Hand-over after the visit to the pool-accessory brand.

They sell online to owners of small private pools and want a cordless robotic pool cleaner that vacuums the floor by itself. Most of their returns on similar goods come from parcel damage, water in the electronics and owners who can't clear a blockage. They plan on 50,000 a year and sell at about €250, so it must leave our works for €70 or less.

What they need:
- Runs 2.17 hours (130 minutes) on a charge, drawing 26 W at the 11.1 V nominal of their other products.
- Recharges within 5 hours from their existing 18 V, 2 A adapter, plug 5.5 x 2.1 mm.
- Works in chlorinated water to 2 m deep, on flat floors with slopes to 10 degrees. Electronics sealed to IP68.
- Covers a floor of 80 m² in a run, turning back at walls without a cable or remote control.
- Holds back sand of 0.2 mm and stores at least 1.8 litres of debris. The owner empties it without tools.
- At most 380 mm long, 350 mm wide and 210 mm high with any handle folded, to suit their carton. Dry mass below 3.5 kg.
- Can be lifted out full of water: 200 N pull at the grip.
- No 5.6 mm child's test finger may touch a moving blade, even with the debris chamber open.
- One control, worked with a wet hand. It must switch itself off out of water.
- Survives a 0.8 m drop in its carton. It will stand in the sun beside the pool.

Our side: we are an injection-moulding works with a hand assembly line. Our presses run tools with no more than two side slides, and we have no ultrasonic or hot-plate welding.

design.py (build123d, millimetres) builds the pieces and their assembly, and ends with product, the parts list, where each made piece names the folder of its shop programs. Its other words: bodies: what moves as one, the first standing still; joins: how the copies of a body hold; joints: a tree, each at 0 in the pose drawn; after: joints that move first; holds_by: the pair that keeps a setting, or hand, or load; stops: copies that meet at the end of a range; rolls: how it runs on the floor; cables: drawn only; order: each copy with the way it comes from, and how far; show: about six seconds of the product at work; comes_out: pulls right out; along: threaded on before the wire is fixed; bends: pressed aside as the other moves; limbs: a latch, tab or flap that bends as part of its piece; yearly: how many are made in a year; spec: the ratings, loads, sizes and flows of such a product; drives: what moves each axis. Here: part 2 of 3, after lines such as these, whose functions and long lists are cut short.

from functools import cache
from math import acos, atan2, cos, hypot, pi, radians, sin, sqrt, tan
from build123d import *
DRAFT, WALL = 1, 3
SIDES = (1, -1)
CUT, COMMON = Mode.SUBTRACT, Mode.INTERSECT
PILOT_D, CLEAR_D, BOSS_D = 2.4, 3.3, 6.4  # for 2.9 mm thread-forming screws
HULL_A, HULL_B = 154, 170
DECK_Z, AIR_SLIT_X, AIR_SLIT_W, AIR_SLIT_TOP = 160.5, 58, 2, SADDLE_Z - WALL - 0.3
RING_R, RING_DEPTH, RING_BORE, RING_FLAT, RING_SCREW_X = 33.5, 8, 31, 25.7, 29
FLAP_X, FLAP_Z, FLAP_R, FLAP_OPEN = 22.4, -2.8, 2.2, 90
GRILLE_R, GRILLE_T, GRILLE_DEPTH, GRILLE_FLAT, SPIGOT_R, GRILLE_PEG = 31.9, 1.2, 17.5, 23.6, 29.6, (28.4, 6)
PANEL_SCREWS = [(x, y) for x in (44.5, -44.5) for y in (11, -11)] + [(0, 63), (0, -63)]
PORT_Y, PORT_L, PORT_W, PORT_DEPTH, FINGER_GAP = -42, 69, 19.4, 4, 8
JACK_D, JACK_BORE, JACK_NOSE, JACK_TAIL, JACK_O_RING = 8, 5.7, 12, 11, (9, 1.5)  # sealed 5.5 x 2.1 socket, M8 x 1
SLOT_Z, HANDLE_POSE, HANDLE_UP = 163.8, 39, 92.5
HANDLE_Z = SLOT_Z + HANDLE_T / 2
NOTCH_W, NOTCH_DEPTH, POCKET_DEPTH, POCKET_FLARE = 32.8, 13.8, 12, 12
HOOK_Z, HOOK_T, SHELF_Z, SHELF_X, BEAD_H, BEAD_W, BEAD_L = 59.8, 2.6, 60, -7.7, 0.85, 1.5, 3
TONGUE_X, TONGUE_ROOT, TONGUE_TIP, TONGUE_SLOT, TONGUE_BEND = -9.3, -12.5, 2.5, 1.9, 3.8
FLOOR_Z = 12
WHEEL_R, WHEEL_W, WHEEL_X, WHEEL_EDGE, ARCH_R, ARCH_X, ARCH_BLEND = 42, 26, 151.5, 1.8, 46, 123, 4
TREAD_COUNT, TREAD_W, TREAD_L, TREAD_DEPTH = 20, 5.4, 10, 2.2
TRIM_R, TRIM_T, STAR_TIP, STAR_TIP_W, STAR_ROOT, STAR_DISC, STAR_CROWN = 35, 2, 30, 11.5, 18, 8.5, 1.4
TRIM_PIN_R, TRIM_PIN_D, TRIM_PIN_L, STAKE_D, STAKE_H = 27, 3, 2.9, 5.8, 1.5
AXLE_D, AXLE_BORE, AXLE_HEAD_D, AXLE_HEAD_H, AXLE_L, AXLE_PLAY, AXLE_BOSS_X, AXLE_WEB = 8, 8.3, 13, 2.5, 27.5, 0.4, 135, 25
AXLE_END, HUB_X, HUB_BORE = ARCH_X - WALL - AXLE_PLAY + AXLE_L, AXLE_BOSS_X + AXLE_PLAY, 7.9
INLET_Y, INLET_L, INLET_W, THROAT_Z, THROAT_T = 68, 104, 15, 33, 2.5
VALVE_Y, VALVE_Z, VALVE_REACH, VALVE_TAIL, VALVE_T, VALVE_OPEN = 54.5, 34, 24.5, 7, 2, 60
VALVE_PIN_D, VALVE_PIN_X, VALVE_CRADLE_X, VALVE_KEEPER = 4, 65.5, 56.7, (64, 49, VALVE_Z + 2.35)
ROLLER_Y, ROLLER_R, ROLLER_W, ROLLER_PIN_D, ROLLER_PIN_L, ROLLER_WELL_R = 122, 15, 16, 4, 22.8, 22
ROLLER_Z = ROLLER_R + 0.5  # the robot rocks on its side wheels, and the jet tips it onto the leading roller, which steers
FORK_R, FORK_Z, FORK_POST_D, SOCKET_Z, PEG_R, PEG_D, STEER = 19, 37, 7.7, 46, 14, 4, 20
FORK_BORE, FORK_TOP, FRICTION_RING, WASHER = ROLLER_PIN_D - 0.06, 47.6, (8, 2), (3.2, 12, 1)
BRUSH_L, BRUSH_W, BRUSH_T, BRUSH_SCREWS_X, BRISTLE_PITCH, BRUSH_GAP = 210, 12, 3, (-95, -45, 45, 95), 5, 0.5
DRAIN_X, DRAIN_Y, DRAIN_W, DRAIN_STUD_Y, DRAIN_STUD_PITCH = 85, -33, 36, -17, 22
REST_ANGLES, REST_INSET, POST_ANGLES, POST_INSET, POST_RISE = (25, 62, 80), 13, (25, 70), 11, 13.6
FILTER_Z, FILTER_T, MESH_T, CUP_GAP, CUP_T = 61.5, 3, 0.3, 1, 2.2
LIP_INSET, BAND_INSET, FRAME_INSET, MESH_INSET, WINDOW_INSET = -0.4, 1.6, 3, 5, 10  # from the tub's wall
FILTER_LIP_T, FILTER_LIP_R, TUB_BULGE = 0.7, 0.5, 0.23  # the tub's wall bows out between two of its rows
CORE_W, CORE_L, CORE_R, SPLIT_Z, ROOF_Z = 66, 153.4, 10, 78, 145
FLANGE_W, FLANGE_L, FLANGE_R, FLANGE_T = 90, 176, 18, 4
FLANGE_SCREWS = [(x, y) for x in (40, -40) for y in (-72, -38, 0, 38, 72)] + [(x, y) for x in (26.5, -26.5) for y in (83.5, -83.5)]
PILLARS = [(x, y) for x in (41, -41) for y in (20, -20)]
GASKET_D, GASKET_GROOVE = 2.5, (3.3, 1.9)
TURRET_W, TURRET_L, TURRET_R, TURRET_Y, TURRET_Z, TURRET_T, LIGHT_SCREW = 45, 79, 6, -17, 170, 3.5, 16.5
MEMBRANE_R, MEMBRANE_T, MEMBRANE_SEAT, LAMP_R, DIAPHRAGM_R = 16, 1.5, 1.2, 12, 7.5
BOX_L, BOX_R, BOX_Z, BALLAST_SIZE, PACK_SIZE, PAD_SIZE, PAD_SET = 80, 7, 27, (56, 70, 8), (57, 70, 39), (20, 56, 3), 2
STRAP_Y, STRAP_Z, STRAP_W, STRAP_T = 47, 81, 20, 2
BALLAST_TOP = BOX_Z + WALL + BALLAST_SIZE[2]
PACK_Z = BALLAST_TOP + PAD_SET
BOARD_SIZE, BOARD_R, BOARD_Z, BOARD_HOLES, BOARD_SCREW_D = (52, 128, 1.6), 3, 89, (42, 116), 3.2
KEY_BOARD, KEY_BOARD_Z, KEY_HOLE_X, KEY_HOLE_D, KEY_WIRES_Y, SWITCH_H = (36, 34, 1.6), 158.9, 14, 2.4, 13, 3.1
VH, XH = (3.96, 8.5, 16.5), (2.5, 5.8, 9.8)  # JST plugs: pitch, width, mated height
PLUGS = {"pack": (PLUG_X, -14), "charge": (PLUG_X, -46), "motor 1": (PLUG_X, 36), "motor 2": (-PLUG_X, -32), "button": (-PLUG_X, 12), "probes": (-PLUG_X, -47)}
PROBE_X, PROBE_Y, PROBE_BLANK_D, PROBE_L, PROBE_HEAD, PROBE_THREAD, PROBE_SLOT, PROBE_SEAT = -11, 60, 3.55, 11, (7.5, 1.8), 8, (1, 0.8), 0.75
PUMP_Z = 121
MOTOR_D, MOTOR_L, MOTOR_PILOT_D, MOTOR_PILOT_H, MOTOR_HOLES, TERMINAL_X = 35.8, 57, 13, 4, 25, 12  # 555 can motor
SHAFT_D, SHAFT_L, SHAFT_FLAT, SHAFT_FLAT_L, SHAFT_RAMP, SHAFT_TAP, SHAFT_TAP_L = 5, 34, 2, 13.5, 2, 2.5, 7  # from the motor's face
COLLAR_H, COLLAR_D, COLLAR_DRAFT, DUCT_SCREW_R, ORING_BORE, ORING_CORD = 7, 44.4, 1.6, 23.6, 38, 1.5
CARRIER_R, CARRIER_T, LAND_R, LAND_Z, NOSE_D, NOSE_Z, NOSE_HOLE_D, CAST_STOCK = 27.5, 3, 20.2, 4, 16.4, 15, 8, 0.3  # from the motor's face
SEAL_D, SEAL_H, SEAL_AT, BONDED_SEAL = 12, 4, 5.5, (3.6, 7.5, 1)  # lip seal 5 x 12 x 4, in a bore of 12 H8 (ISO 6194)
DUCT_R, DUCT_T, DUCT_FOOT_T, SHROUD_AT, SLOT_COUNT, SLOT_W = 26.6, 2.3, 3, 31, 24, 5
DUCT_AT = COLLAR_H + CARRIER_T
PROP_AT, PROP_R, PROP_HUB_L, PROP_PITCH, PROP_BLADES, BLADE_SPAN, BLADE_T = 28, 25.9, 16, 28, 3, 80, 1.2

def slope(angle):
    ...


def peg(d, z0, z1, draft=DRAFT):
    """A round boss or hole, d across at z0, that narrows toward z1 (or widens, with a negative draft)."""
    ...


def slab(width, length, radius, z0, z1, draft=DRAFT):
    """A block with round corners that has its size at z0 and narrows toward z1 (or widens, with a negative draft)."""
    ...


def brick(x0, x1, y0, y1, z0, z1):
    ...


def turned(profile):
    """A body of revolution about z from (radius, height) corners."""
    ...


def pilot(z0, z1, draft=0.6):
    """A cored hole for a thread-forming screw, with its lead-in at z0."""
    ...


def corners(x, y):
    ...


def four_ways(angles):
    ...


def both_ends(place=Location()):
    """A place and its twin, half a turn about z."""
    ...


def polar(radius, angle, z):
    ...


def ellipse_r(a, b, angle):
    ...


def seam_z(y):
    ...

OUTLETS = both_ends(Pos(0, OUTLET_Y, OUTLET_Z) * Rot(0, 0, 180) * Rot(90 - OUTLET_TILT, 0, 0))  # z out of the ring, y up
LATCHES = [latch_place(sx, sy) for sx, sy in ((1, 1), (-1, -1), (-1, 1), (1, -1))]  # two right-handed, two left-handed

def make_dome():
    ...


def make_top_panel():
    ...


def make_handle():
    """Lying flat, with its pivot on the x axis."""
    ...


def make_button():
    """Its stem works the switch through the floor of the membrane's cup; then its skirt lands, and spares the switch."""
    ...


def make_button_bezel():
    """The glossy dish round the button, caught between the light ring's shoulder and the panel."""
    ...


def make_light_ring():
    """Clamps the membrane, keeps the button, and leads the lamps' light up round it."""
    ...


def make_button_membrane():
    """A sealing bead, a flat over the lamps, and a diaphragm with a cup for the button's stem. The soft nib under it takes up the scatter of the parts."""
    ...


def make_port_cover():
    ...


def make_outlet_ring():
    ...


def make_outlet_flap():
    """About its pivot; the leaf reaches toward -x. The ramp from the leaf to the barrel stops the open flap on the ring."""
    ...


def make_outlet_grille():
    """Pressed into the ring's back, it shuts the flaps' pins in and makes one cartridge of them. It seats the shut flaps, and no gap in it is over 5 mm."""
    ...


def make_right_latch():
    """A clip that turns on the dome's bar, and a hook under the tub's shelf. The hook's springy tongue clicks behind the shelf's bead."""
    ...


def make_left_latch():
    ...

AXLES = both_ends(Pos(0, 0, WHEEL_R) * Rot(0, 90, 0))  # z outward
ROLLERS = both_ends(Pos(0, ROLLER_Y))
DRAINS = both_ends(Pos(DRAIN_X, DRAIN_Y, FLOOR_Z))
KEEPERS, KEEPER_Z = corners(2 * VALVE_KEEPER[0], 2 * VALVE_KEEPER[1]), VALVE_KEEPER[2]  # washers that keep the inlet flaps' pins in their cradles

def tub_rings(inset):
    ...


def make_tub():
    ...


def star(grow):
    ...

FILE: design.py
def make_wheel():
    """Its outer face lies at z = 0."""
    middle, web = -WHEEL_W / 2, -TRIM_T - 2
    with BuildPart() as hub_cap:
        extrude(Pos(0, 0, -TRIM_T) * star(0), amount=TRIM_T + STAR_CROWN + 0.2, dir=(0, 0, 1))
        add(turned([(0, STAR_CROWN), (STAR_DISC, STAR_CROWN), (STAR_DISC + 0.5, STAR_CROWN - 0.4), (TRIM_R, -1.5), (TRIM_R, -3), (0, -3)]), mode=COMMON)
    with BuildPart() as wheel:
        add(turned([(0, -TRIM_T), (TRIM_R + 0.2, -TRIM_T), (TRIM_R + 0.2, 0), (WHEEL_R - 0.2, 0), (WHEEL_R, middle), (WHEEL_R - 0.2, -WHEEL_W),
                    (WHEEL_R - 3.7, -WHEEL_W), (WHEEL_R - 4, web), (18, web), (15, web + 1.6), (0, web + 1.6)]))
        fillet(wheel.edges().filter_by(GeomType.CIRCLE).group_by(SortBy.RADIUS)[-2], WHEEL_EDGE)
        add(hub_cap.part)
        for z0, z1, start in ((0, -TREAD_L, 4), (-WHEEL_W, TREAD_L - WHEEL_W, 4 + 180 / TREAD_COUNT)):
            with PolarLocations(WHEEL_R - TREAD_DEPTH + 3, TREAD_COUNT, start):
                add(slab(6, TREAD_W, 0.8, z0, z1), mode=CUT)
        # The back: hub, ribs, and holes for the trim's studs
        hub_end = HUB_X - WHEEL_X
        add(peg(AXLE_D + 5, web + 1.7, hub_end))
        with PolarLocations(22.2, 5, 180):
            add(slab(33.4, 1.6, 0, web + 1.7, hub_end + 2, 0.6))
        bore, floor = HUB_BORE / 2, AXLE_END - WHEEL_X - 0.6
        add(turned([(0, hub_end), (bore + 0.5, hub_end), (bore, hub_end + 0.5), (bore, floor), (0, floor + bore * slope(31))]), mode=CUT)
        with PolarLocations(TRIM_PIN_R, 5):
            add(peg(STAKE_D + 0.8, web + 0.1, -TRIM_T - TRIM_PIN_L))
            add(peg(TRIM_PIN_D + 0.2, -TRIM_T, -TRIM_T - TRIM_PIN_L, 0), mode=CUT)
    return wheel.part


def make_wheel_trim(staked=True):
    """Five studs are heat-staked behind the wheel's web."""
    back = -TRIM_T - TRIM_PIN_L
    stud = [peg(TRIM_PIN_D, -TRIM_T, back, 0.6), peg(STAKE_D, back, back - STAKE_H, 30)] if staked else [peg(TRIM_PIN_D, -TRIM_T, back - 1.5 * TRIM_PIN_D, 0.6)]
    with BuildPart() as trim:
        with BuildSketch(Plane.XY.offset(-TRIM_T)):
            Circle(TRIM_R)
            add(star(0.25), mode=CUT)
        extrude(amount=TRIM_T + 0.1)
        with PolarLocations(TRIM_PIN_R, 5):
            add(stud)
    return trim.part


def pin_profile(d, length, head_d, head_h):
    return [(0, -head_h), (head_d / 2 - 0.4, -head_h), (head_d / 2, 0.4 - head_h), (head_d / 2, 0), (d / 2, 0), (d / 2, length - 0.8), (d / 2 - 0.5, length), (0, length)]


AXLE_PROFILE, ROLLER_PIN_PROFILE = pin_profile(AXLE_D, AXLE_L, AXLE_HEAD_D, AXLE_HEAD_H), pin_profile(ROLLER_PIN_D, ROLLER_PIN_L, 6.5, 1.3)


def make_wheel_axle():
    with BuildPart() as axle:
        add(turned(AXLE_PROFILE))
    return axle.part


def make_roller_pin():
    with BuildPart() as pin:
        add(turned(ROLLER_PIN_PROFILE))
    return pin.part


def make_roller():
    half, bore = ROLLER_W / 2, ROLLER_PIN_D / 2 + 0.15
    side = [(bore, 0), (bore + 0.08, half - 0.4), (bore + 0.5, half), (bore + 2.2, half), (bore + 2.4, 1.3), (ROLLER_R - 2.8, 1.3), (ROLLER_R - 2.6, half - 0.5), (ROLLER_R - 1, half - 0.5), (ROLLER_R - 0.15, half - 1.4), (ROLLER_R, 0)]
    with BuildPart() as roller:
        add(turned([*side, *[(r, -z) for r, z in side[-2:0:-1]]]))
    return roller.part


def make_roller_fork():
    with BuildPart() as fork:
        add(peg(2 * FORK_R, FORK_Z, FORK_Z - WALL))
        with Locations([(s * (ROLLER_W / 2 + 1.9), 0) for s in SIDES]):
            add(slab(3.4, 13, 0, FORK_Z - 1, ROLLER_Z - 5.5, 0.6))
        with BuildSketch(Plane.YZ):
            with Locations((0, ROLLER_Z)):
                Rectangle(16, 7, align=(Align.CENTER, Align.MAX))
                Circle(5.4, mode=CUT)
                Circle(FORK_BORE / 2)
        extrude(amount=FORK_R, both=True, mode=CUT)
        add(peg(FORK_POST_D, FORK_Z, FORK_TOP, 0.5))
        add(pilot(FORK_TOP, FORK_Z + 0.3), mode=CUT)
        with Locations((0, -PEG_R)):
            add(peg(PEG_D, FORK_Z, FORK_Z + WALL, 0))
    return fork.part


# ---------------------------------------------------------------- debris chamber
def make_inlet_flap():
    """About its pivot on the x axis."""
    half = INLET_L / 2 + WALL
    with BuildPart() as flap:
        add(brick(-half, half, 0, VALVE_REACH, -VALVE_T / 2, VALVE_T / 2))
        add(brick(-6, 6, -VALVE_TAIL, 0, -VALVE_T / 2, VALVE_T / 2))
        Cylinder(VALVE_PIN_D / 2, 2 * VALVE_PIN_X, rotation=(0, 90, 0))
        with Locations((0, VALVE_REACH - 2)):
            add(slab(2 * half - 3, 1.3, 0, 0, VALVE_T / 2 + 2))
        with Locations((0, VALVE_REACH / 2 - 0.5)):
            with GridLocations(half - 4, 0, 3, 1):
                add(slab(1.3, VALVE_REACH - 3, 0, 0, VALVE_T / 2 + 1.9))
    return flap.part


def make_drain_flap():
    """Suction holds it against the floor's slots; the water's weight opens it when the robot is lifted out."""
    with BuildPart() as flap:
        with Locations((0, -4)):
            add(slab(DRAIN_W, 35, 4, -1.2, 0, 0))
        with Locations([(s * DRAIN_STUD_PITCH / 2, DRAIN_STUD_Y) for s in SIDES]):
            add(turned([(0, 0), (1.95, 0), (1.95, WALL), (2.6, WALL + 0.05), (1.2, WALL + 3), (0, WALL + 3)]))
    return flap.part


def make_drain_mesh():
    """Keeps the sand in while the water runs out."""
    with BuildPart() as mesh:
        add(slab(DRAIN_W, 27.6, 2, 0, MESH_T, 0))
    return mesh.part


def make_brush():
    """Its bristles skim the floor and sweep the grains; they carry no weight, even when the axles have taken up their play."""
    with BuildPart() as brush:
        add(slab(BRUSH_L, BRUSH_W, 3, FLOOR_Z, FLOOR_Z - BRUSH_T))
        tufts = [(x + row * BRISTLE_PITCH / 4, row * 3.4) for row in SIDES for x in range(-100, 101, BRISTLE_PITCH)]
        with Locations([p for p in tufts if min(abs(p[0] - x) for x in BRUSH_SCREWS_X) > 3]):
            add(peg(1.4, FLOOR_Z - BRUSH_T, BRUSH_GAP, 1.5))
        with Locations([(x, 0) for x in BRUSH_SCREWS_X]):
            add(peg(CLEAR_D, FLOOR_Z, FLOOR_Z - BRUSH_T, 0), mode=CUT)
    return brush.part


def filter_plan(inset):
    """The tub's wall at the tray's height, round the wheel arches and latch pockets, drawn in by inset."""
    rim = []
    for column in zip(*tub_rings(WALL)):
        low, high = next((a, b) for a, b in zip(column, column[1:]) if b.Z > FILTER_Z)
        wall = low + (high - low) * ((FILTER_Z - low.Z) / (high.Z - low.Z))
        rim.append(Vector(wall.X, wall.Y) * (1 - (inset - TUB_BULGE) / hypot(wall.X, wall.Y)))
    with BuildSketch() as plan:
        with BuildLine():
            Spline(rim, periodic=True)
        make_face()
        with Locations([(s * (ARCH_X - WALL + 30 + (FILTER_Z - WHEEL_R) * slope(0.7)), 0) for s in SIDES]):
            RectangleRounded(60 + 2 * inset, 2 * (sqrt((ARCH_R + WALL) ** 2 - (FILTER_Z - WHEEL_R) ** 2) + inset), 0.6 + inset, mode=CUT)
        with Locations(LATCHES):
            RectangleRounded(2 * (POCKET_DEPTH + WALL + inset), NOTCH_W + 2 * (WALL + inset), 0.6 + inset, mode=CUT)
    return plan.sketch


def filter_field(inset):
    """What lies between the tray's rim and its cup."""
    with BuildSketch() as field:
        add(filter_plan(inset))
        RectangleRounded(CORE_W + 2 * inset, BOX_L + 2 * inset, BOX_R + inset, mode=CUT)
    return field.sketch


def make_filter_mesh():
    """Polyester, 180 microns."""
    with BuildPart() as mesh:
        extrude(filter_field(MESH_INSET), amount=MESH_T)
    return mesh.part


def make_filter_frame():
    """The cup in its middle takes the battery box, so that the rim is its only joint with the tub."""
    spokes = [Rot(0, 0, a) for a in (0, 90, 180, 270, 43, 137, 223, 317)]
    collar, floor = SPLIT_Z - FLANGE_T - FILTER_Z - 0.3, BOX_Z - FILTER_Z - 1.5
    cup = lambda grow, z0, z1: slab(CORE_W + 2 * grow, BOX_L + 2 * grow, BOX_R + grow, z0, z1)
    with BuildSketch() as windows:
        add(filter_field(WINDOW_INSET))
        with Locations(spokes):
            Rectangle(200, 6, align=(Align.MIN, Align.CENTER), mode=CUT)
    with BuildPart() as ribs:
        with Locations(spokes):
            add(Pos(100, 0) * slab(200, 1.8, 0, FILTER_T - 0.5, FILTER_T + 4))
        extrude(filter_plan(FRAME_INSET + 1.2), amount=FILTER_T + 5, mode=COMMON)
    with BuildPart() as frame:
        extrude(filter_plan(FRAME_INSET) - windows.sketch, amount=FILTER_T)
        add(ribs.part)
        for a in four_ways(POST_ANGLES):  # the dome's ledge holds the rim down by these posts against the flow
            top = seam_z(ellipse_r(HULL_A, HULL_B, a) * sin(a)) + POST_RISE - FILTER_Z
            add(Pos(polar(ellipse_r(HULL_A - POST_INSET, HULL_B - POST_INSET, a), a, 0)) * peg(4.2, FILTER_T - 0.5, top, 0.8))
        add(cup(CUP_GAP + CUP_T, FILTER_T - 0.5, collar))  # and the core's flange holds the middle
        add(cup(CUP_GAP + CUP_T - 0.2, 0, floor - CUP_T))
        add(cup(CUP_GAP, collar, floor), mode=CUT)
        add(make_filter_mesh(), mode=CUT)
    return frame.part


def make_filter_seal():
    """Moulded round the frame's rim. Its lip is bent against the tub's wall all round, so that no sand passes the mesh by."""
    with BuildSketch() as lip:
        add(filter_plan(LIP_INSET))
        flanks = lip.edges().filter_by(GeomType.LINE).vertices()
        fillet([tip for tip in lip.edges().filter_by(GeomType.BSPLINE).vertices() if tip in flanks], FILTER_LIP_R)  # or the tips would crumple in the tub's corners
    with BuildPart() as seal:
        extrude(lip.sketch, amount=FILTER_LIP_T)
        extrude(filter_plan(BAND_INSET), amount=FILTER_T)
        extrude(filter_plan(FRAME_INSET), amount=FILTER_T, mode=CUT)
    return seal.part


# ---------------------------------------------------------------- sealed core
PUMP_Y = CORE_L / 2 - (PUMP_Z - SPLIT_Z) * slope(DRAFT)
PUMPS = both_ends(Pos(0, PUMP_Y, PUMP_Z) * Rot(0, 0, 180) * Rot(90 - DRAFT, 0, 0))  # z along the shaft, square to the drafted end wall
DUCT_SCREWS = [polar(DUCT_SCREW_R, radians(45 + 90 * k), 0) for k in range(4)]
LAMPS = [polar(LAMP_R, radians(45 + 90 * k), 0) for k in range(4)]
KEY_TOP = KEY_BOARD_Z + KEY_BOARD[2]


def make_core_housing():
    flange, deck = SPLIT_Z + FLANGE_T, TURRET_Z - TURRET_T
    with BuildPart() as housing:
        add(slab(CORE_W, CORE_L, CORE_R, SPLIT_Z, ROOF_Z))
        add(slab(FLANGE_W, FLANGE_L, FLANGE_R, SPLIT_Z, flange))
        with Locations((0, TURRET_Y)):
            add(slab(TURRET_W, TURRET_L, TURRET_R, ROOF_Z - 1, TURRET_Z))
            add(slab(TURRET_W - 2 * WALL, TURRET_L - 2 * WALL, TURRET_R - WALL, ROOF_Z - WALL - 1, deck), mode=CUT)
        add(slab(CORE_W - 2 * WALL, CORE_L - 2 * WALL, CORE_R - WALL, SPLIT_Z, ROOF_Z - WALL), mode=CUT)
        with Locations(FLANGE_SCREWS):
            add(peg(BOSS_D, flange, SPLIT_Z + 11.5))
            add(pilot(SPLIT_Z, SPLIT_Z + 9.8), mode=CUT)
        with Locations(PILLARS):
            add(peg(CLEAR_D, SPLIT_Z, flange, 0), mode=CUT)
        with Locations(PUMPS):  # a motor goes in through each collar, which pilots its can; the seal carrier's O-ring lies on the collar's end
            add(peg(COLLAR_D, COLLAR_H, -1, -COLLAR_DRAFT))
            add(peg(MOTOR_D + 0.3, -WALL - 0.5, COLLAR_H, -COLLAR_DRAFT), mode=CUT)
            with Locations(DUCT_SCREWS):
                add(peg(BOSS_D + 0.8, -1, COLLAR_H, 2))
                add(pilot(COLLAR_H, -0.7, COLLAR_DRAFT), mode=CUT)
        # The turret's deck: membrane seat, lamp windows, bosses, and the seat of the charging socket's O-ring
        with GridLocations(2 * LIGHT_SCREW, 2 * LIGHT_SCREW, 2, 2):
            add(peg(BOSS_D + 0.4, deck + 1, KEY_TOP + 0.5))
            add(pilot(TURRET_Z, KEY_TOP + 2), mode=CUT)
        with GridLocations(2 * KEY_HOLE_X, 0, 2, 1):
            add(peg(4.8, deck + 1, KEY_TOP))
            add(peg(1.75, KEY_TOP, KEY_TOP + 5.6, 0), mode=CUT)
        add(peg(2 * MEMBRANE_R + 0.2, TURRET_Z - MEMBRANE_SEAT, TURRET_Z, -DRAFT), mode=CUT)
        add(peg(2 * DIAPHRAGM_R, deck - 1, TURRET_Z, 0), mode=CUT)
        with Locations(LAMPS):
            add(peg(4.4, deck - 1, TURRET_Z, 0), mode=CUT)
        with Locations((0, PORT_Y)):
            add(peg(JACK_O_RING[0] + 2 * JACK_O_RING[1] + 0.2, deck - 1, deck + 0.75 * JACK_O_RING[1], 0), mode=CUT)
            add(peg(JACK_D + 0.2, deck - 1, TURRET_Z + 1, 0), mode=CUT)
    return housing.part


def gasket_band(width, z0, z1):
    return slab(CORE_W + width, CORE_L + width, CORE_R + width / 2, z0, z1, 0) - slab(CORE_W - width, CORE_L - width, CORE_R - width / 2, z0, z1, 0)


def make_core_lid():
    under = SPLIT_Z - FLANGE_T
    with BuildPart() as lid:
        add(slab(FLANGE_W, FLANGE_L, FLANGE_R, SPLIT_Z, under))
        add(slab(CORE_W, BOX_L, BOX_R, under, BOX_Z))
        spigot = slab(CORE_W - 2 * WALL - 0.5, CORE_L - 2 * WALL - 0.5, CORE_R - WALL, SPLIT_Z, SPLIT_Z + 2.5, 6) - slab(CORE_W - 10.5, CORE_L - 10.5, CORE_R - 5, SPLIT_Z, SPLIT_Z + 2.5, -DRAFT)
        add(spigot - brick(-40, 40, -BOX_L / 2, BOX_L / 2, SPLIT_Z - 1, SPLIT_Z + 3))
        add(slab(CORE_W - 2 * WALL, BOX_L - 2 * WALL, BOX_R - WALL, SPLIT_Z, BOX_Z + WALL), mode=CUT)
        add(gasket_band(GASKET_GROOVE[0], SPLIT_Z - GASKET_GROOVE[1], SPLIT_Z), mode=CUT)
        with Locations(FLANGE_SCREWS):
            add(peg(CLEAR_D, under, SPLIT_Z, 0), mode=CUT)
        with Locations([(x * 1.1, y) for x, y in PILLARS]):  # notches round the screws that hold the housing, so that the lid comes off in place
            add(slab(15.2, 7, 3.4, SPLIT_Z, under, -DRAFT), mode=CUT)
        with GridLocations(*BOARD_HOLES, 2, 2):
            add(peg(BOSS_D, SPLIT_Z, BOARD_Z))
            add(pilot(BOARD_Z, SPLIT_Z + 0.5), mode=CUT)
        with GridLocations(0, 2 * STRAP_Y, 1, 2):
            add(peg(BOSS_D, SPLIT_Z, STRAP_Z))
            add(peg(BOSS_D - 0.4, under, STRAP_Z - 10.5))
            add(pilot(STRAP_Z, STRAP_Z - 8.7), mode=CUT)
        with Locations([(PROBE_X, s * PROBE_Y) for s in SIDES]):  # at opposite ends, where no film of water or wet hand bridges them
            add(peg(4.2, under, SPLIT_Z, 0), mode=CUT)
            add(peg(6.3, under, under + PROBE_SEAT, 0), mode=CUT)
    return lid.part

def make_core_gasket():
    with BuildPart() as gasket:
        with BuildSketch(Plane.XZ):
            with Locations((CORE_W / 2, 0)):
                Circle(GASKET_D / 2)
        x, y = CORE_W / 2, CORE_L / 2
        with BuildLine():
            FilletPolyline((x, 0), (x, y), (-x, y), (-x, 0), radius=CORE_R)
        sweep()
        mirror(about=Plane.XZ)
    return gasket.part


def make_ballast():
    """Lies dry under the pack. In spite of the air in its core, the robot then weighs 4.8 N under water, with its weight 6 mm below its buoyancy, and sinks upright."""
    with BuildPart() as ballast:
        Box(*BALLAST_SIZE)
    return ballast.part


def make_battery_strap():
    with BuildPart() as strap:
        with BuildSketch():
            RectangleRounded(STRAP_W, 2 * STRAP_Y + 10, 3)
            with GridLocations(0, 2 * STRAP_Y, 1, 2):
                Circle(CLEAR_D / 2, mode=CUT)
        extrude(amount=STRAP_T)
    return strap.part


def make_battery_pad():
    with BuildPart() as pad:
        add(slab(*PAD_SIZE[:2], 3, 0, PAD_SIZE[2], 0))
    return pad.part


def probe_profile(thread_d):
    (head_d, head_h), blank = PROBE_HEAD, PROBE_BLANK_D / 2
    shank = [(blank, PROBE_L - PROBE_THREAD), (thread_d / 2, PROBE_L - PROBE_THREAD)] if thread_d > PROBE_BLANK_D else []
    return [(0, -head_h), (head_d / 2 - 0.5, -head_h), (head_d / 2, 0.5 - head_h), (head_d / 2, 0), (blank, 0), *shank, (thread_d / 2, PROBE_L), (0, PROBE_L)]


def make_water_probe():
    with BuildPart() as probe:
        add(turned(probe_profile(4)))
        add(brick(-5, 5, -PROBE_SLOT[0] / 2, PROBE_SLOT[0] / 2, -PROBE_HEAD[1], PROBE_SLOT[1] - PROBE_HEAD[1]), mode=CUT)
    return probe.part


def make_main_board():
    with BuildPart() as board:
        with BuildSketch():
            RectangleRounded(*BOARD_SIZE[:2], BOARD_R)
            with GridLocations(*BOARD_HOLES, 2, 2):
                Circle(BOARD_SCREW_D / 2, mode=CUT)
            for name, ways in (("pack", 3), ("motor 1", 2), ("motor 2", 2)):  # pins of the JST VH headers
                with Locations(PLUGS[name]), GridLocations(0, VH[0], 1, ways):
                    Circle(0.85, mode=CUT)
        extrude(amount=BOARD_SIZE[2])
    return board.part


def make_button_board():
    with BuildPart() as board:
        with BuildSketch():
            RectangleRounded(*KEY_BOARD[:2], BOARD_R)
            with GridLocations(2 * KEY_HOLE_X, 0, 2, 1):
                Circle(KEY_HOLE_D / 2, mode=CUT)
        extrude(amount=KEY_BOARD[2])
    return board.part


# ---------------------------------------------------------------- pumps
DUCT_MOUTH = Plane(PUMPS[0].inverse() * OUTLETS[0] * Pos(0, 0, -GRILLE_DEPTH - 0.5))  # just behind the grille


def make_seal_carrier(cast=False):
    """One bore takes the motor's pilot and both lip seals, and the water that washes the plate takes the motor's heat. The motor's face lies at z = 0."""
    pilot_r, seal_r, hole_r, shoulder, groove = MOTOR_PILOT_D / 2, SEAL_D / 2, NOSE_HOLE_D / 2, SEAL_AT + 2 * SEAL_H, ORING_BORE / 2
    back, depth = -CAST_STOCK * cast, 0.75 * ORING_CORD
    bore = [(pilot_r + 0.3, 0), (pilot_r, 0.3), (pilot_r, MOTOR_PILOT_H + 0.2), (seal_r, SEAL_AT), (seal_r, shoulder), (hole_r, shoulder)]
    cored = [(pilot_r - 0.3, back), (pilot_r - 0.55, MOTOR_PILOT_H), (seal_r - 0.3, SEAL_AT), (seal_r - 0.7, shoulder - 0.3), (hole_r - 0.02, shoulder - 0.3)]
    with BuildPart() as carrier:
        add(turned([*(cored if cast else bore), (hole_r + 0.1, NOSE_Z), (NOSE_D / 2 - 0.8, NOSE_Z), (NOSE_D / 2 - 0.3, NOSE_Z - 0.5), (NOSE_D / 2, LAND_Z + 0.4), (NOSE_D / 2 + 0.4, LAND_Z),
                    (LAND_R - 0.4, LAND_Z), (LAND_R, LAND_Z - 0.4), (LAND_R + 0.05, CARRIER_T), (CARRIER_R - 0.15, CARRIER_T), (CARRIER_R - 0.05 * back, back),
                    (groove + 2.1 - 0.1 * back, back), (groove + 2, depth), (groove, depth), (groove - 0.1 + 0.1 * back, back)]))
        with Locations([*DUCT_SCREWS, *[(s * MOTOR_HOLES / 2, 0) for s in SIDES]]):
            add(peg(CLEAR_D - 0.1, -0.5, LAND_Z + 0.1, -3), mode=CUT)
    return carrier.part


def make_pump_duct():
    """The propeller's shroud, centred on the carrier's land. Water enters by slots that a child's finger can't pass."""
    foot = DUCT_AT + DUCT_FOOT_T
    with BuildPart() as slots:
        with PolarLocations(DUCT_R + 2, SLOT_COUNT, 180 / SLOT_COUNT):
            add(slab(8, SLOT_W, 0, DUCT_AT, SHROUD_AT, 0.6))
        add(peg(2 * DUCT_R, DUCT_AT, 70, -0.6), mode=CUT)
    with BuildPart() as duct:
        add(peg(2 * (DUCT_R + DUCT_T), DUCT_AT, 70, -0.6))
        split(bisect_by=DUCT_MOUTH, keep=Keep.BOTTOM)
        add(slots.part, mode=CUT)
        add(peg(2 * (DUCT_R + DUCT_FOOT_T * slope(0.6)), foot, 70, -0.6), mode=CUT)
        add(peg(2 * LAND_R + 0.3, DUCT_AT, foot, 0), mode=CUT)
        with Locations(DUCT_SCREWS):
            add(peg(CLEAR_D, DUCT_AT, foot, 0), mode=CUT)
    return duct.part


def sector(inner, outer, start, end, z):
    arcs = [Edge.make_three_point_arc(*(polar(r, radians(a), z) for a in (start, (start + end) / 2, end))) for r in (inner, outer)]
    return Face(Wire([*arcs, *(Edge.make_line(arcs[0] @ t, arcs[1] @ t) for t in (0, 1))]))


def helicoid(radius, below, above):
    """What lies from below to above the middle of the first blade, within its span. Left-handed: turning forward about z, it throws the water outward."""
    per_mm, start = 360 / PROP_PITCH, PROP_HUB_L - 6 - BLADE_SPAN / 720 * PROP_PITCH
    z0, z1 = start + below - 1, start + BLADE_SPAN / per_mm + above + 1
    first = (z0 - start) * per_mm
    screw = Solid.extrude_linear_with_rotation(sector(3.6, radius + 1, first - above * per_mm, first - below * per_mm, z0), (0, 0, z0), (0, 0, z1 - z0), (z1 - z0) * per_mm)
    return (screw & Solid.extrude(sector(4.2, radius, 0, BLADE_SPAN, z0 - 1), (0, 0, z1 - z0 + 2))).mirror(Plane.XZ)


def make_propeller():
    seat = COLLAR_H + SHAFT_L - PROP_AT
    with BuildPart() as propeller:
        add(peg(11.4, 0, PROP_HUB_L, 0.6))
        with PolarLocations(0, PROP_BLADES):
            add(helicoid(PROP_R, -BLADE_T / 2, BLADE_T / 2))
            add(helicoid(7, -PROP_HUB_L, 0) & peg(11.8, 0, PROP_HUB_L, -0.6))  # draws the other way under each blade
        with BuildSketch():
            Circle(SHAFT_D / 2 + 0.19)
            with Locations((SHAFT_FLAT + 0.19, 0)):
                Rectangle(2, SHAFT_D, align=(Align.MIN, Align.CENTER), mode=CUT)
        extrude(amount=seat, taper=0.55, mode=CUT)
        add(peg(SHAFT_TAP + 0.3, seat, PROP_HUB_L, 0), mode=CUT)
    return propeller.part


# ---------------------------------------------------------------- bought parts
def make_screw(d, length, head_d, head_h, point):
    """Pan head with a cross recess."""
    with BuildPart() as screw:
        add(turned([(0, -length), (d / 2 - (0.4 * d if point else 0.35), -length), (d / 2, (0.8 * d if point else 0.35) - length), (d / 2, 0), (head_d / 2, 0), (head_d / 2, 0.55 * head_h), (0.32 * head_d, head_h), (0, head_h)]))
        with PolarLocations(0, 2, 0, 180):
            add(brick(-0.25 * head_d, 0.25 * head_d, -0.35, 0.35, 0.45 * head_h, head_h), mode=CUT)
    return screw.part


def make_ring(bore, outside, height):
    with BuildPart() as ring:
        add(turned([(bore / 2, 0), (outside / 2, 0), (outside / 2, height), (bore / 2, height)]))
    return ring.part


def make_nut(d, flats, height):
    with BuildPart() as nut:
        with BuildSketch():
            RegularPolygon(flats / 2, 6, major_radius=False)
            Circle(d / 2, mode=CUT)
        extrude(amount=height)
    return nut.part


def make_lock_nut():
    with BuildPart() as nut:
        add(make_nut(4, 7, 3.2))
        add(turned([(2, 3.2), (3.3, 3.2), (2.8, 5), (2, 5)]))
    return nut.part


def make_o_ring(bore, cord):
    with BuildPart() as ring:
        Torus((bore + cord) / 2, cord / 2)
    return ring.part


def make_lip_seal():
    """As sold: its rubber jacket is 0.2 over the bore."""
    r, jacket = SHAFT_D / 2, SEAL_D / 2 + 0.1
    with BuildPart() as seal:
        add(turned([(r + 0.4, 0), (jacket, 0), (jacket, SEAL_H), (jacket - 1, SEAL_H), (jacket - 1, 1.2), (r + 1.1, 1.2), (r + 1, SEAL_H - 0.5), (r + 0.2, SEAL_H - 0.5), (r - 0.3, SEAL_H - 1.3)]))
    return seal.part


def make_motor_case():
    """Its face lies at z = 0."""
    with BuildPart() as case:
        add(peg(MOTOR_D, 0, -MOTOR_L, 0))
        chamfer(case.edges().filter_by(GeomType.CIRCLE), 1)
        add(peg(MOTOR_PILOT_D - 0.04, -MOTOR_L - 3.5, MOTOR_PILOT_H, 0))
        add(peg(24, -6, 6 - MOTOR_L, 0), mode=CUT)
        add(peg(SHAFT_D + 0.05, -MOTOR_L - 4, MOTOR_PILOT_H + 1, 0), mode=CUT)
        with GridLocations(MOTOR_HOLES, 0, 2, 1):
            add(peg(3, 0, -4.5, 0), mode=CUT)
        with GridLocations(2 * TERMINAL_X, 0, 2, 1):
            add(brick(-0.25, 0.25, -1.4, 1.4, -MOTOR_L - 4, -MOTOR_L))
    return case.part


def make_motor_rotor():
    """The lip seals run on its own shaft, which is hard-chromed and plunge-ground. The propeller's flat has broken edges and runs out in a ramp."""
    r, start = SHAFT_D / 2, SHAFT_L - SHAFT_FLAT_L
    with BuildPart() as rotor:
        add(turned([(0, -MOTOR_L - 4), (r, -MOTOR_L - 4), (r, SHAFT_L - 1.2), (r - 0.4, SHAFT_L), (0, SHAFT_L)]))
        add(peg(23, -6.1, 6.1 - MOTOR_L, 0))
        with BuildSketch(Plane.XZ):
            Polygon((r, start - SHAFT_RAMP), (r + 1, start - SHAFT_RAMP), (r + 1, SHAFT_L), (SHAFT_FLAT, SHAFT_L), (SHAFT_FLAT, start), align=None)
        extrude(amount=r, both=True, mode=CUT)
        add(peg(SHAFT_TAP, SHAFT_L, SHAFT_L - SHAFT_TAP_L, 0), mode=CUT)
    return rotor.part


def make_battery_pack():
    """Six 18650 cells in two layers, sleeved with their protection board."""
    with BuildPart() as pack:
        with BuildSketch(Plane.XZ):
            with Locations((0, PACK_SIZE[2] / 2)):
                RectangleRounded(PACK_SIZE[0], PACK_SIZE[2], 9.5)
        extrude(amount=PACK_SIZE[1] / 2, both=True)
    return pack.part


def make_charging_socket():
    """Goes in from inside, with its leads and plug; its flange bears at z = 0, and its tail is potted."""
    r = JACK_D / 2
    with BuildPart() as socket:
        add(turned([(0, -JACK_TAIL), (5.5, -JACK_TAIL), (5.5, -2), (7.5, -2), (7.5, 0), (r, 0), (r, JACK_NOSE - 0.3), (r - 0.3, JACK_NOSE), (JACK_BORE / 2, JACK_NOSE), (JACK_BORE / 2, JACK_NOSE - 9),
                    (1, JACK_NOSE - 9), (1, JACK_NOSE - 1), (0, JACK_NOSE - 1)]))
    return socket.part


def make_tact_switch():
    with BuildPart() as switch:
        add(brick(-3, 3, -3, 3, 0, SWITCH_H - 0.6))
        add(peg(3, 0, SWITCH_H, 0))
    return switch.part


def make_ring_terminal():
    with BuildPart() as terminal:
        with BuildSketch():
            Circle(4)
            Rectangle(3, 11, align=(Align.CENTER, Align.MIN))
            Circle(2.15, mode=CUT)
        extrude(amount=0.6)
    return terminal.part


def make_desiccant():
    with BuildPart() as bag:
        add(brick(-11, 11, -9, 9, 0, 5))
        fillet(bag.edges().filter_by(Axis.X), 1.8)
    return bag.part


def make_connector(series, ways):
    """A header with its keyed plug; the pins stand in a row along y."""
    pitch, width, height = series
    half = pitch * ways / 2
    with BuildPart() as connector:
        add(brick(-width / 2, width / 2, -half - 0.6, half + 0.6, 0, 0.65 * height))
        add(brick(0.8 - width / 2, width / 2 - 0.8, -half, half, 0, height))
        add(brick(-width / 2, 0, -1, 1, 0, 0.9 * height))
    return connector.part


# ---------------------------------------------------------------- where things stand
FLIP = Rot(180, 0, 0)
HANDLE = Pos(0, 0, HANDLE_Z) * Rot(HANDLE_POSE, 0, 0)
FLAPS = [outlet * place for outlet in OUTLETS for place in both_ends(Pos(FLAP_X, 0, FLAP_Z))]
WHEELS = [axle * Pos(0, 0, WHEEL_X) for axle in AXLES]
VALVES = both_ends(Pos(0, VALVE_Y, VALVE_Z))
MOTORS = [pump * Pos(0, 0, COLLAR_H) for pump in PUMPS]
MOTOR_SEALS = [motor * Pos(s * MOTOR_HOLES / 2, 0, LAND_Z) for motor in MOTORS for s in SIDES]
JACK = Pos(0, PORT_Y, TURRET_Z - TURRET_T)
PROBES = [Pos(PROBE_X, s * PROBE_Y, SPLIT_Z - FLANGE_T) * Rot(0, 0, 90 + 90 * s) for s in SIDES]
BOARD_TOP = BOARD_Z + BOARD_SIZE[2]
WASHERS = {
    "fork": [place * Pos(0, 0, FORK_TOP) for place in ROLLERS],
    "inlet": [Pos(x, y, KEEPER_Z) for x, y in KEEPERS],
}
SHORT_SCREWS = {  # 2.9 x 9.5
    **{key: [place * Pos(0, 0, WASHER[2]) for place in places] for key, places in WASHERS.items()},
    "brush": [Pos(x, 0, FLOOR_Z - BRUSH_T) * FLIP for x in BRUSH_SCREWS_X],
    "light ring": [Pos(x, y, TURRET_Z + 2.5) for x, y in corners(2 * LIGHT_SCREW, 2 * LIGHT_SCREW)],
    **{f"ring {n}": [outlet * Pos(s * RING_SCREW_X, 0, -RING_DEPTH - WALL) * FLIP for s in SIDES] for n, outlet in enumerate(OUTLETS, 1)},
    "strap": [Pos(0, s * STRAP_Y, STRAP_Z + STRAP_T) for s in SIDES],
    "board": [Pos(x, y, BOARD_TOP) for x, y in corners(*BOARD_HOLES)],
}
LONG_SCREWS = {  # 2.9 x 13
    "flange": [Pos(x, y, SPLIT_Z - FLANGE_T) * FLIP for x, y in FLANGE_SCREWS],
    "panel": [Pos(x, y, DECK_Z - WALL) * FLIP for x, y in PANEL_SCREWS],
    "core": [Pos(x, y, SPLIT_Z) * FLIP for x, y in PILLARS],
    **{f"duct {n}": [pump * Pos(p.X, p.Y, DUCT_AT + DUCT_FOOT_T) for p in DUCT_SCREWS] for n, pump in enumerate(PUMPS, 1)},
}

if __name__ == "__main__":
    outlet_ring, outlet_flap, grille, right_latch, left_latch = make_outlet_ring(), make_outlet_flap(), make_outlet_grille(), make_right_latch(), make_left_latch()
    wheel, trim, axle, roller, fork, roller_pin = make_wheel(), make_wheel_trim(), make_wheel_axle(), make_roller(), make_roller_fork(), make_roller_pin()
    inlet_flap, drain_flap, drain_mesh, pad, probe = make_inlet_flap(), make_drain_flap(), make_drain_mesh(), make_battery_pad(), make_water_probe()
    duct, carrier, propeller, lip_seal, motor_case, motor_rotor = make_pump_duct(), make_seal_carrier(), make_propeller(), make_lip_seal(), make_motor_case(), make_motor_rotor()
    short_screw, long_screw = (make_screw(2.9, length, 5.5, 2.4, True) for length in (9.5, 13))
    small_screw, motor_screw, propeller_screw = make_screw(2.2, 6.5, 4.2, 1.8, True), make_screw(3, 8, 5.6, 2.4, False), make_screw(SHAFT_TAP, 8, 5, 2.1, False)
    washer, bonded_seal, friction_ring = make_ring(*WASHER), make_ring(*BONDED_SEAL), make_o_ring(*FRICTION_RING)
    carrier_o_ring, probe_o_ring, probe_nut, terminal = make_o_ring(ORING_BORE, ORING_CORD), make_o_ring(4, 1), make_lock_nut(), make_ring_terminal()
    motor_plug, signal_plug = make_connector(VH, 2), make_connector(XH, 2)
    assembly = Compound(children=[
        Location() * make_tub(),  # Tub-1
        Location() * make_dome(),  # Dome-1
        Location() * make_top_panel(),  # Top panel-1
        HANDLE * make_handle(),  # Handle-1
        Location() * make_button(),  # Button-1
        Location() * make_button_bezel(),  # Button bezel-1
        Location() * make_light_ring(),  # Light ring-1
        Location() * make_button_membrane(),  # Button membrane-1
        Location() * make_port_cover(),  # Port cover-1
        *[place * outlet_ring for place in OUTLETS],  # Outlet ring
        *[place * grille for place in OUTLETS],  # Outlet grille
        *[place * outlet_flap for place in FLAPS],  # Outlet flap
        *[place * right_latch for place in LATCHES[:2]],  # Right latch
        *[place * left_latch for place in LATCHES[2:]],  # Left latch
        *[place * wheel for place in WHEELS],  # Wheel
        *[place * trim for place in WHEELS],  # Wheel trim
        *[place * Pos(0, 0, AXLE_END - AXLE_L) * axle for place in AXLES],  # Wheel axle
        *[place * fork for place in ROLLERS],  # Roller fork
        *[place * Pos(0, 0, ROLLER_Z) * Rot(0, 90, 0) * roller for place in ROLLERS],  # Roller
        *[place * Pos(ROLLER_PIN_L / 2, 0, ROLLER_Z) * Rot(0, -90, 0) * roller_pin for place in ROLLERS],  # Roller pin
        *[place * Pos(0, 0, (SOCKET_Z + FORK_TOP) / 2) * friction_ring for place in ROLLERS],  # Friction O-ring
        *[place * inlet_flap for place in VALVES],  # Inlet flap
        *[place * drain_flap for place in DRAINS],  # Drain flap
        *[place * Pos(0, 0, WALL) * drain_mesh for place in DRAINS],  # Drain mesh
        Location() * make_brush(),  # Brush-1
        Pos(0, 0, FILTER_Z) * make_filter_frame(),  # Filter frame-1
        Pos(0, 0, FILTER_Z) * make_filter_mesh(),  # Filter mesh-1
        Pos(0, 0, FILTER_Z) * make_filter_seal(),  # Filter seal-1
        Location() * make_core_housing(),  # Core housing-1
        Location() * make_core_lid(),  # Core lid-1
        Pos(0, 0, SPLIT_Z - GASKET_GROOVE[1] / 2) * make_core_gasket(),  # Core gasket-1
        *[place * motor_case for place in MOTORS],  # Motor case
        *[place * motor_rotor for place in MOTORS],  # Motor rotor
        *[place * carrier for place in MOTORS],  # Seal carrier
        *[place * duct for place in PUMPS],  # Pump duct
        *[place * Pos(0, 0, 0.375 * ORING_CORD) * carrier_o_ring for place in MOTORS],  # Carrier O-ring
        *[place * bonded_seal for place in MOTOR_SEALS],  # Bonded seal
        *[place * Pos(0, 0, SEAL_AT + k * SEAL_H) * lip_seal for place in MOTORS for k in (0, 1)],  # Lip seal
        *[place * Pos(0, 0, PROP_AT) * propeller for place in PUMPS],  # Propeller
        Pos(0, 0, BALLAST_TOP - BALLAST_SIZE[2] / 2) * make_ballast(),  # Ballast-1
        Pos(0, 0, PACK_Z) * make_battery_pack(),  # Battery pack-1
        *[Pos(0, 0, z) * pad for z in (BALLAST_TOP, STRAP_Z - PAD_SIZE[2])],  # Battery pad
        Pos(0, 0, STRAP_Z) * make_battery_strap(),  # Battery strap-1
        Pos(0, 0, BOARD_Z) * make_main_board(),  # Main board-1
        Pos(*PLUGS["pack"], BOARD_TOP) * make_connector(VH, 3),  # Pack plug-1
        *[Pos(*PLUGS[name], BOARD_TOP) * motor_plug for name in ("motor 1", "motor 2")],  # Motor plug
        *[Pos(*PLUGS[name], BOARD_TOP) * signal_plug for name in ("charge", "probes")],  # Two-way plug
        Pos(*PLUGS["button"], BOARD_TOP) * make_connector(XH, 4),  # Four-way plug-1
        Pos(0, 0, KEY_BOARD_Z) * make_button_board(),  # Button board-1
        Pos(0, 0, KEY_TOP) * make_tact_switch(),  # Tact switch-1
        JACK * make_charging_socket(),  # Charging socket-1
        JACK * Pos(0, 0, 0.375 * JACK_O_RING[1]) * make_o_ring(*JACK_O_RING),  # Socket O-ring-1
        JACK * Pos(0, 0, TURRET_T) * make_nut(JACK_D, 13, 4),  # Socket nut-1
        *[place * probe for place in PROBES],  # Water probe
        *[place * Pos(0, 0, PROBE_SEAT / 2) * probe_o_ring for place in PROBES],  # Probe O-ring
        *[place * Pos(0, 0, FLANGE_T) * terminal for place in PROBES],  # Ring terminal
        *[place * Pos(0, 0, FLANGE_T + 0.6) * probe_nut for place in PROBES],  # Probe nut
        Pos(5.5, 61, SPLIT_Z) * make_desiccant(),  # Desiccant-1
        *[place * washer for group in WASHERS.values() for place in group],  # Penny washer
        *[place * short_screw for group in SHORT_SCREWS.values() for place in group],  # Short screw
        *[place * long_screw for group in LONG_SCREWS.values() for place in group],  # Long screw
        *[Pos(s * KEY_HOLE_X, 0, KEY_BOARD_Z) * FLIP * small_screw for s in SIDES],  # Small screw
        *[place * Pos(0, 0, BONDED_SEAL[2]) * motor_screw for place in MOTOR_SEALS],  # Motor screw
        *[place * Pos(0, 0, PROP_AT + PROP_HUB_L) * propeller_screw for place in PUMPS],  # Propeller screw
    ])


# ---------------------------------------------------------------- the product
def at(place, x=0, y=0, z=0):
    return [round(v, 3) for v in (place * Pos(x, y, z)).position]


def way(place, x=0, y=0, z=0):
    return [round(v, 5) for v in (place * Pos(x, y, z)).position - place.position]


def copies(name, *numbers):
    return [f"{name}-{n}" for n in numbers]


def numbered(name, groups):
    """The copies' names, group by group."""
    count = iter(range(1, 100))
    return {key: [f"{name}-{next(count)}" for _ in group] for key, group in groups.items()}


def made(name, material, finish, **more):
    return {name: {"folder": name.lower().replace(" ", "_"), "material": material, "finish": finish, **more}}


def bought(name, what, finish="stainless steel", **more):
    return {name: {"bought": what, "finish": finish, **more}}


def put(names, direction, travel):
    return {"put": [names] if isinstance(names, str) else names, "from": direction, "travel": travel}


def group(name, *steps):
    return {"group": name, "steps": list(steps)}


def hinge(name, on, place, origin, axis, **more):
    return {"name": name, "type": "hinge", "on": on, "moves": name, "at": at(place, *origin), "axis": way(place, *axis), **more}


def lead(d, colour, *points):
    """A wire inside the core, which runs from each point toward the next."""
    ends = [Vector(points[min(k + 1, len(points) - 1)]) - Vector(points[max(k - 1, 0)]) for k in range(len(points))]
    return {"d": d, "finish": f"{colour} plastic", "through": [["top", list(p), [round(v, 3) for v in e.normalized()]] for p, e in zip(points, ends)]}


def plug_pin(name, series, offset, lift=0, aside=0, along=0):
    x, y = PLUGS[name]
    return (x + aside, y + offset * series[0] + along, BOARD_TOP + series[2] + lift)


def slack(x, start, end, high, low):
    """A loop beside a motor, out to y = end and back: the plugs can be pulled with the lid 50 mm down."""
    turn = (high - low) / 2 * (1 if end > start else -1)
    return [(x, start, high), (x, end - turn, high), (x, end, (high + low) / 2), (x, end - turn, low)]


def motor_leads(n):
    s, name = SIDES[n - 1], f"motor {n}"
    near, far = (at(MOTORS[n - 1], k * TERMINAL_X, 0, -MOTOR_L - 4) for k in (-1, 1))
    return [lead(1.8, "red", near, (s * 16, s * 16, 123), (s * 23.5, s * 18, 128), *slack(s * 25.5, s * 30, s * 66, 134, 120), plug_pin(name, VH, -s / 2, 9, s * 1.5, s * 5), plug_pin(name, VH, -s / 2)),
            lead(1.8, "black", far, (s * -8, s * 16, 126), (s * 4, s * 15, 132), (s * 16, s * 18, 136), *slack(s * 21.5, s * 30, s * 68, 136, 117), plug_pin(name, VH, s / 2, 7, 0, s * 4), plug_pin(name, VH, s / 2))]


def pack_lead(d, colour, k):
    y = PLUGS["pack"][1] - 14 + 3 * k
    return lead(d, colour, (19, y, PACK_Z + PACK_SIZE[2]), (25.5, y, 84), (28, y, 91), (27.6, y + 1, 106), (24.5, y + 7, 117), plug_pin("pack", VH, k, 6), plug_pin("pack", VH, k))


def charge_lead(colour, s):
    x = 23.5 + s
    return lead(1.4, colour, at(JACK, 0, 1.5 * s, -JACK_TAIL), (2, PORT_Y + 1.5 * s, 148), (12, PORT_Y + 2 + 1.5 * s, 140), *slack(x, -28, -6, 137, 124), (x, -36, 122), plug_pin("charge", XH, s / 2, 11), plug_pin("charge", XH, s / 2))


def probe_lead(s):
    y = -40 + s
    under_board = [(PROBE_X - 4, 36, 84), (PROBE_X - 4, -30, 84)] if s > 0 else []
    return lead(1, "yellow", (PROBE_X, s * (PROBE_Y - 11), SPLIT_Z + 0.6), (PROBE_X - 2, s * 45, 81.5), *under_board, (-20, y, 85), (-26.3, y, 86.3), (-28, y, 93), (-26.5, y - 1, 104),
                plug_pin("probes", XH, s / 2, 5), plug_pin("probes", XH, s / 2))


def button_lead(colour, k):
    x = -23.5 + 1.5 * k
    return lead(1, colour, (3.6 * k, KEY_WIRES_Y, KEY_BOARD_Z), (2.5 * k - 3, 10 + k, 149), (k - 15, 8 + 2 * k, 138), *slack(x, 22, 48, 133, 119), (x, 24, 118), plug_pin("button", XH, k, 9), plug_pin("button", XH, k))


def pump_steps(n):
    """The seals are greased, pressed in from the dry side, and the shaft is pushed through them from behind under a fitting sleeve. The unit goes into the core leads first."""
    out, inward, pair = way(PUMPS[n - 1], z=1), way(PUMPS[n - 1], z=-1), (2 * n - 1, 2 * n)
    return [group(f"pump {n}", {"put": [f"Seal carrier-{n}"]}, *[put(seal, inward, 20) for seal in copies("Lip seal", *pair[::-1])], put(f"Carrier O-ring-{n}", inward, 10),
                  put([f"Motor case-{n}", f"Motor rotor-{n}"], inward, SHAFT_L + 5), put(copies("Bonded seal", *pair), out, 35), put(copies("Motor screw", *pair), out, 40)),
            put(f"@pump {n}", out, MOTOR_L + 10), put(f"Pump duct-{n}", out, 45), put(LONG[f"duct {n}"], out, 70), put(f"Propeller-{n}", out, 50), put(f"Propeller screw-{n}", out, 40)]


def outlet_steps(n):
    out, inward, pair = way(OUTLETS[n - 1], z=1), way(OUTLETS[n - 1], z=-1), (2 * n - 1, 2 * n)
    return [group(f"outlet {n}", {"put": [f"Outlet ring-{n}"]}, *[put(flap, inward, 15) for flap in copies("Outlet flap", *pair)], put(f"Outlet grille-{n}", inward, 15)),
            put(f"@outlet {n}", out, 30), {"put": SHORT[f"ring {n}"], "path": [way(OUTLETS[n - 1], z=-25), [0, 0, -70]]}]


def wheel_steps(n):
    out, across = way(AXLES[n - 1], z=1), way(ROLLERS[n - 1], x=1)
    return [{"put": [f"Wheel axle-{n}"], "path": [way(AXLES[n - 1], z=-AXLE_L - 2), [0, 0, 70]]},
            group(f"wheel {n}", {"put": [f"Wheel-{n}"]}, put(f"Wheel trim-{n}", out, 12)), put(f"@wheel {n}", out, 35),
            group(f"castor {n}", {"put": [f"Roller fork-{n}"]}, put(f"Roller-{n}", DOWN, 30), put(f"Roller pin-{n}", across, 35)), put(f"@castor {n}", DOWN, 45),
            put(f"Friction O-ring-{n}", UP, 60), put(PENNY["fork"][n - 1], UP, 60)]


def latch_tongue(n):
    hand, place = 1 if n < 3 else -1, LATCHES[n - 1]
    ends = sorted((hand * TONGUE_ROOT, hand * (TONGUE_TIP + 0.5)))
    return {"name": f"tongue {n}", "of": LATCH_COPIES[n - 1], "box": [[-POCKET_DEPTH - 1, ends[0], HOOK_Z - HOOK_T - 1], [TONGUE_X + 0.5, ends[1], HOOK_Z + 1]],
            "at": at(place, TONGUE_X, hand * TONGUE_ROOT, HOOK_Z - HOOK_T / 2), "axis": way(place, x=-hand), "range": [0, TONGUE_BEND]}


UP, DOWN = [0, 0, 1], [0, 0, -1]
SHORT, LONG, PENNY = numbered("Short screw", SHORT_SCREWS), numbered("Long screw", LONG_SCREWS), numbered("Penny washer", WASHERS)
LATCH_COPIES = ["Right latch-1", "Right latch-2", "Left latch-1", "Left latch-2"]
PLUG_COPIES = ["Pack plug-1", "Motor plug-1", "Motor plug-2", "Two-way plug-1", "Two-way plug-2", "Four-way plug-1"]
WHITE, BLACK, GREY, LIME = "#f2f2f2 plastic", "#141414 plastic", "#2e2e30 plastic", "#b9e436 plastic"
MOTOR = "RS-555 brushed DC motor 12 V 26 W, 4500 rpm free, 9 A stall, with thermal cut-out and a hard-chromed stainless shaft 5 x 34"
ENDS, FOUR = (1, 2), (1, 2, 3, 4)


def flap_pair(end, angle):
    return {f"outlet flap {n}": angle for n in (2 * end - 1, 2 * end)}


product = {
    "name": "Cordless robotic pool cleaner",
    "yearly": 50000,
    "pieces": {
        **made("Tub", "ABS", BLACK), **made("Dome", "ASA", WHITE), **made("Top panel", "ASA", GREY), **made("Handle", "PP", LIME),  # the handle in a UV-stabilised grade
        **made("Button", "PC", GREY), **made("Button bezel", "PC", BLACK), **made("Light ring", "PC", "#3fe0e8 translucent plastic"),
        **made("Button membrane", "silicone", "clear"), **made("Port cover", "silicone", "#2e2e30 rubber"),
        **made("Outlet ring", "ABS", BLACK), **made("Outlet grille", "ABS", BLACK), **made("Outlet flap", "ABS", LIME),
        **made("Right latch", "acetal (POM)", LIME), **made("Left latch", "acetal (POM)", LIME),  # in a UV-stabilised grade
        **made("Wheel", "PP", GREY), **made("Wheel trim", "ABS", LIME, set=True), **made("Wheel axle", "stainless steel 316", "stainless steel"),
        **made("Roller fork", "PP-GF30", BLACK), **made("Roller", "acetal (POM)", GREY), **made("Roller pin", "stainless steel 316", "stainless steel"),

        **made("Inlet flap", "ABS", GREY), **made("Drain flap", "silicone", "black rubber"), **made("Drain mesh", "fabric", "#e8e8ec fabric"), **made("Brush", "TPE", LIME),
        **made("Filter frame", "PP", "#c9c9c2 plastic"), **made("Filter mesh", "fabric", "#e8e8ec fabric"), **made("Filter seal", "TPE", "#55555a rubber"),
        **made("Core housing", "PC-ABS", GREY), **made("Core lid", "PC-ABS", GREY), **made("Core gasket", "silicone", "#d8702a rubber"),
        **made("Seal carrier", "aluminium A380", "black paint"), **made("Pump duct", "ABS", BLACK), **made("Propeller", "PP-GF30", "#d9d9d4 plastic"),
        **made("Ballast", "mild steel S235", "zinc steel"), **made("Battery pad", "foam", "black foam"), **made("Battery strap", "stainless steel 304", "stainless steel"),
        **made("Water probe", "stainless steel 316", "stainless steel", threads=[{"male": True, "d": 4, "pitch": 0.7, "from": [0, 0, PROBE_L], "to": [0, 0, PROBE_L - PROBE_THREAD]}]),
        **made("Main board", "FR4", "green plastic"), **made("Button board", "FR4", "green plastic"),
        **bought("Motor case", MOTOR, "zinc steel", material="steel", grams=140, threads=[{"male": False, "d": 3, "pitch": 0.5, "from": [s * MOTOR_HOLES / 2, 0, 0], "to": [s * MOTOR_HOLES / 2, 0, -4.5]} for s in SIDES]),
        **bought("Motor rotor", MOTOR, "copper", material="steel", grams=84, threads=[{"male": False, "d": SHAFT_TAP, "pitch": 0.45, "from": [0, 0, SHAFT_L], "to": [0, 0, SHAFT_L - SHAFT_TAP_L]}]),
        # Six cells of 46 g, with their board and sleeve
        **bought("Battery pack", "lithium-ion battery pack 3S2P 18650, 11.1 V 5200 mAh, with protection board and thermistor", "#2a62c4 plastic", material="PVC", grams=300),
        **bought("Lip seal", f"rotary shaft seal {SHAFT_D} x {SEAL_D} x {SEAL_H} FKM, stainless spring, greased", "black rubber", material="rubber FKM", grams=0.7),
        **bought("Bonded seal", "bonded seal washer M3, {} x {} x {}, A4 with EPDM bead".format(*BONDED_SEAL), material="stainless steel 316", grams=0.2),
        **bought("Carrier O-ring", f"ORING {ORING_BORE}x{ORING_CORD}", "black rubber", material="rubber EPDM"), **bought("Probe O-ring", "ORING 4x1", "black rubber", material="rubber EPDM"),
        **bought("Charging socket", "sealed DC socket 5.5 x 2.1, IP68 when unplugged, 24 V 5 A, rear mount M8 x 1, with potted leads", material="stainless steel 316", grams=8,
                 threads=[{"male": True, "d": JACK_D, "pitch": 1, "from": [0, 0, JACK_NOSE], "to": [0, 0, 2]}]),
        **bought("Socket O-ring", "ORING {}x{}".format(*JACK_O_RING), "black rubber", material="rubber EPDM"),
        **bought("Tact switch", "tact switch 6 x 6 x 3.1 SMD, 5 N, 12 V 50 mA", BLACK, material="PA6", grams=0.2),
        **bought("Pack plug", "JST VH 3-way connector, header and keyed plug, 10 A", "white plastic", material="PA6", grams=1.8),
        **bought("Motor plug", "JST VH 2-way connector, header and keyed plug, 10 A", "white plastic", material="PA6", grams=1.3),
        **bought("Two-way plug", "JST XH 2-way connector, header and keyed plug, 3 A", "white plastic", material="PA6", grams=0.4),
        **bought("Four-way plug", "JST XH 4-way connector, header and keyed plug, 3 A", "white plastic", material="PA6", grams=0.7),
        **bought("Ring terminal", "ring terminal M4, tinned", "tin", material="copper", grams=0.24),
        **bought("Desiccant", "silica gel bag 2 g, self-adhesive", "white plastic", material="card", grams=2),
        **{name: {"bought": size, "finish": "stainless steel", "material": "stainless steel 316"} for name, size in {
            "Short screw": "TAPPING 2.9x9.5", "Long screw": "TAPPING 2.9x13", "Small screw": "TAPPING 2.2x6.5", "Probe nut": "ISO10511 M4", "Socket nut": "ISO4035 M8x1",
            "Motor screw": "ISO7045 M3x8 with locking patch", "Propeller screw": "ISO7045 M2.5x8 with locking patch"}.items()},
        **bought("Penny washer", "penny washer {} x {} x {} A4".format(*WASHER), material="stainless steel 316", grams=0.8),
        **bought("Friction O-ring", "ORING {}x{}".format(*FRICTION_RING), "black rubber", material="rubber EPDM"),  # 50 Shore
    },
    "bodies": {
        "tub": ["Tub-1"],
        "top": ["Dome-1", "Top panel-1", "Button bezel-1", "Light ring-1", "Button membrane-1", "Port cover-1", "Core housing-1", "Core lid-1", "Core gasket-1", "Battery pack-1",
                "Battery strap-1", "Main board-1", "Button board-1", "Tact switch-1", "Charging socket-1", "Socket O-ring-1", "Socket nut-1", "Ballast-1", "Desiccant-1", *PLUG_COPIES,
                *[f"{name}-{n}" for n in ENDS for name in ("Outlet ring", "Outlet grille", "Motor case", "Seal carrier", "Carrier O-ring", "Pump duct", "Battery pad", "Water probe", "Probe O-ring", "Ring terminal", "Probe nut", "Small screw")],
                *[f"{name}-{n}" for n in FOUR for name in ("Lip seal", "Bonded seal", "Motor screw")],
                *[screw for key in ("light ring", "ring 1", "ring 2", "strap", "board") for screw in SHORT[key]], *[screw for screws in LONG.values() for screw in screws]],
        "handle": ["Handle-1"], "button": ["Button-1"],
        **{f"propeller {n}": [f"Motor rotor-{n}", f"Propeller-{n}", f"Propeller screw-{n}"] for n in ENDS},
        **{f"outlet flap {n}": [f"Outlet flap-{n}"] for n in FOUR},
        **{f"latch {n + 1}": [name] for n, name in enumerate(LATCH_COPIES)},
        **{f"wheel {n}": [f"Wheel-{n}", f"Wheel trim-{n}", f"Wheel axle-{n}"] for n in ENDS},
        **{f"steering {n}": [f"Roller fork-{n}", f"Roller pin-{n}", PENNY["fork"][n - 1], SHORT["fork"][n - 1]] for n in ENDS},
        **{f"roller {n}": [f"Roller-{n}"] for n in ENDS},
        **{f"inlet flap {n}": [f"Inlet flap-{n}"] for n in ENDS},
    },
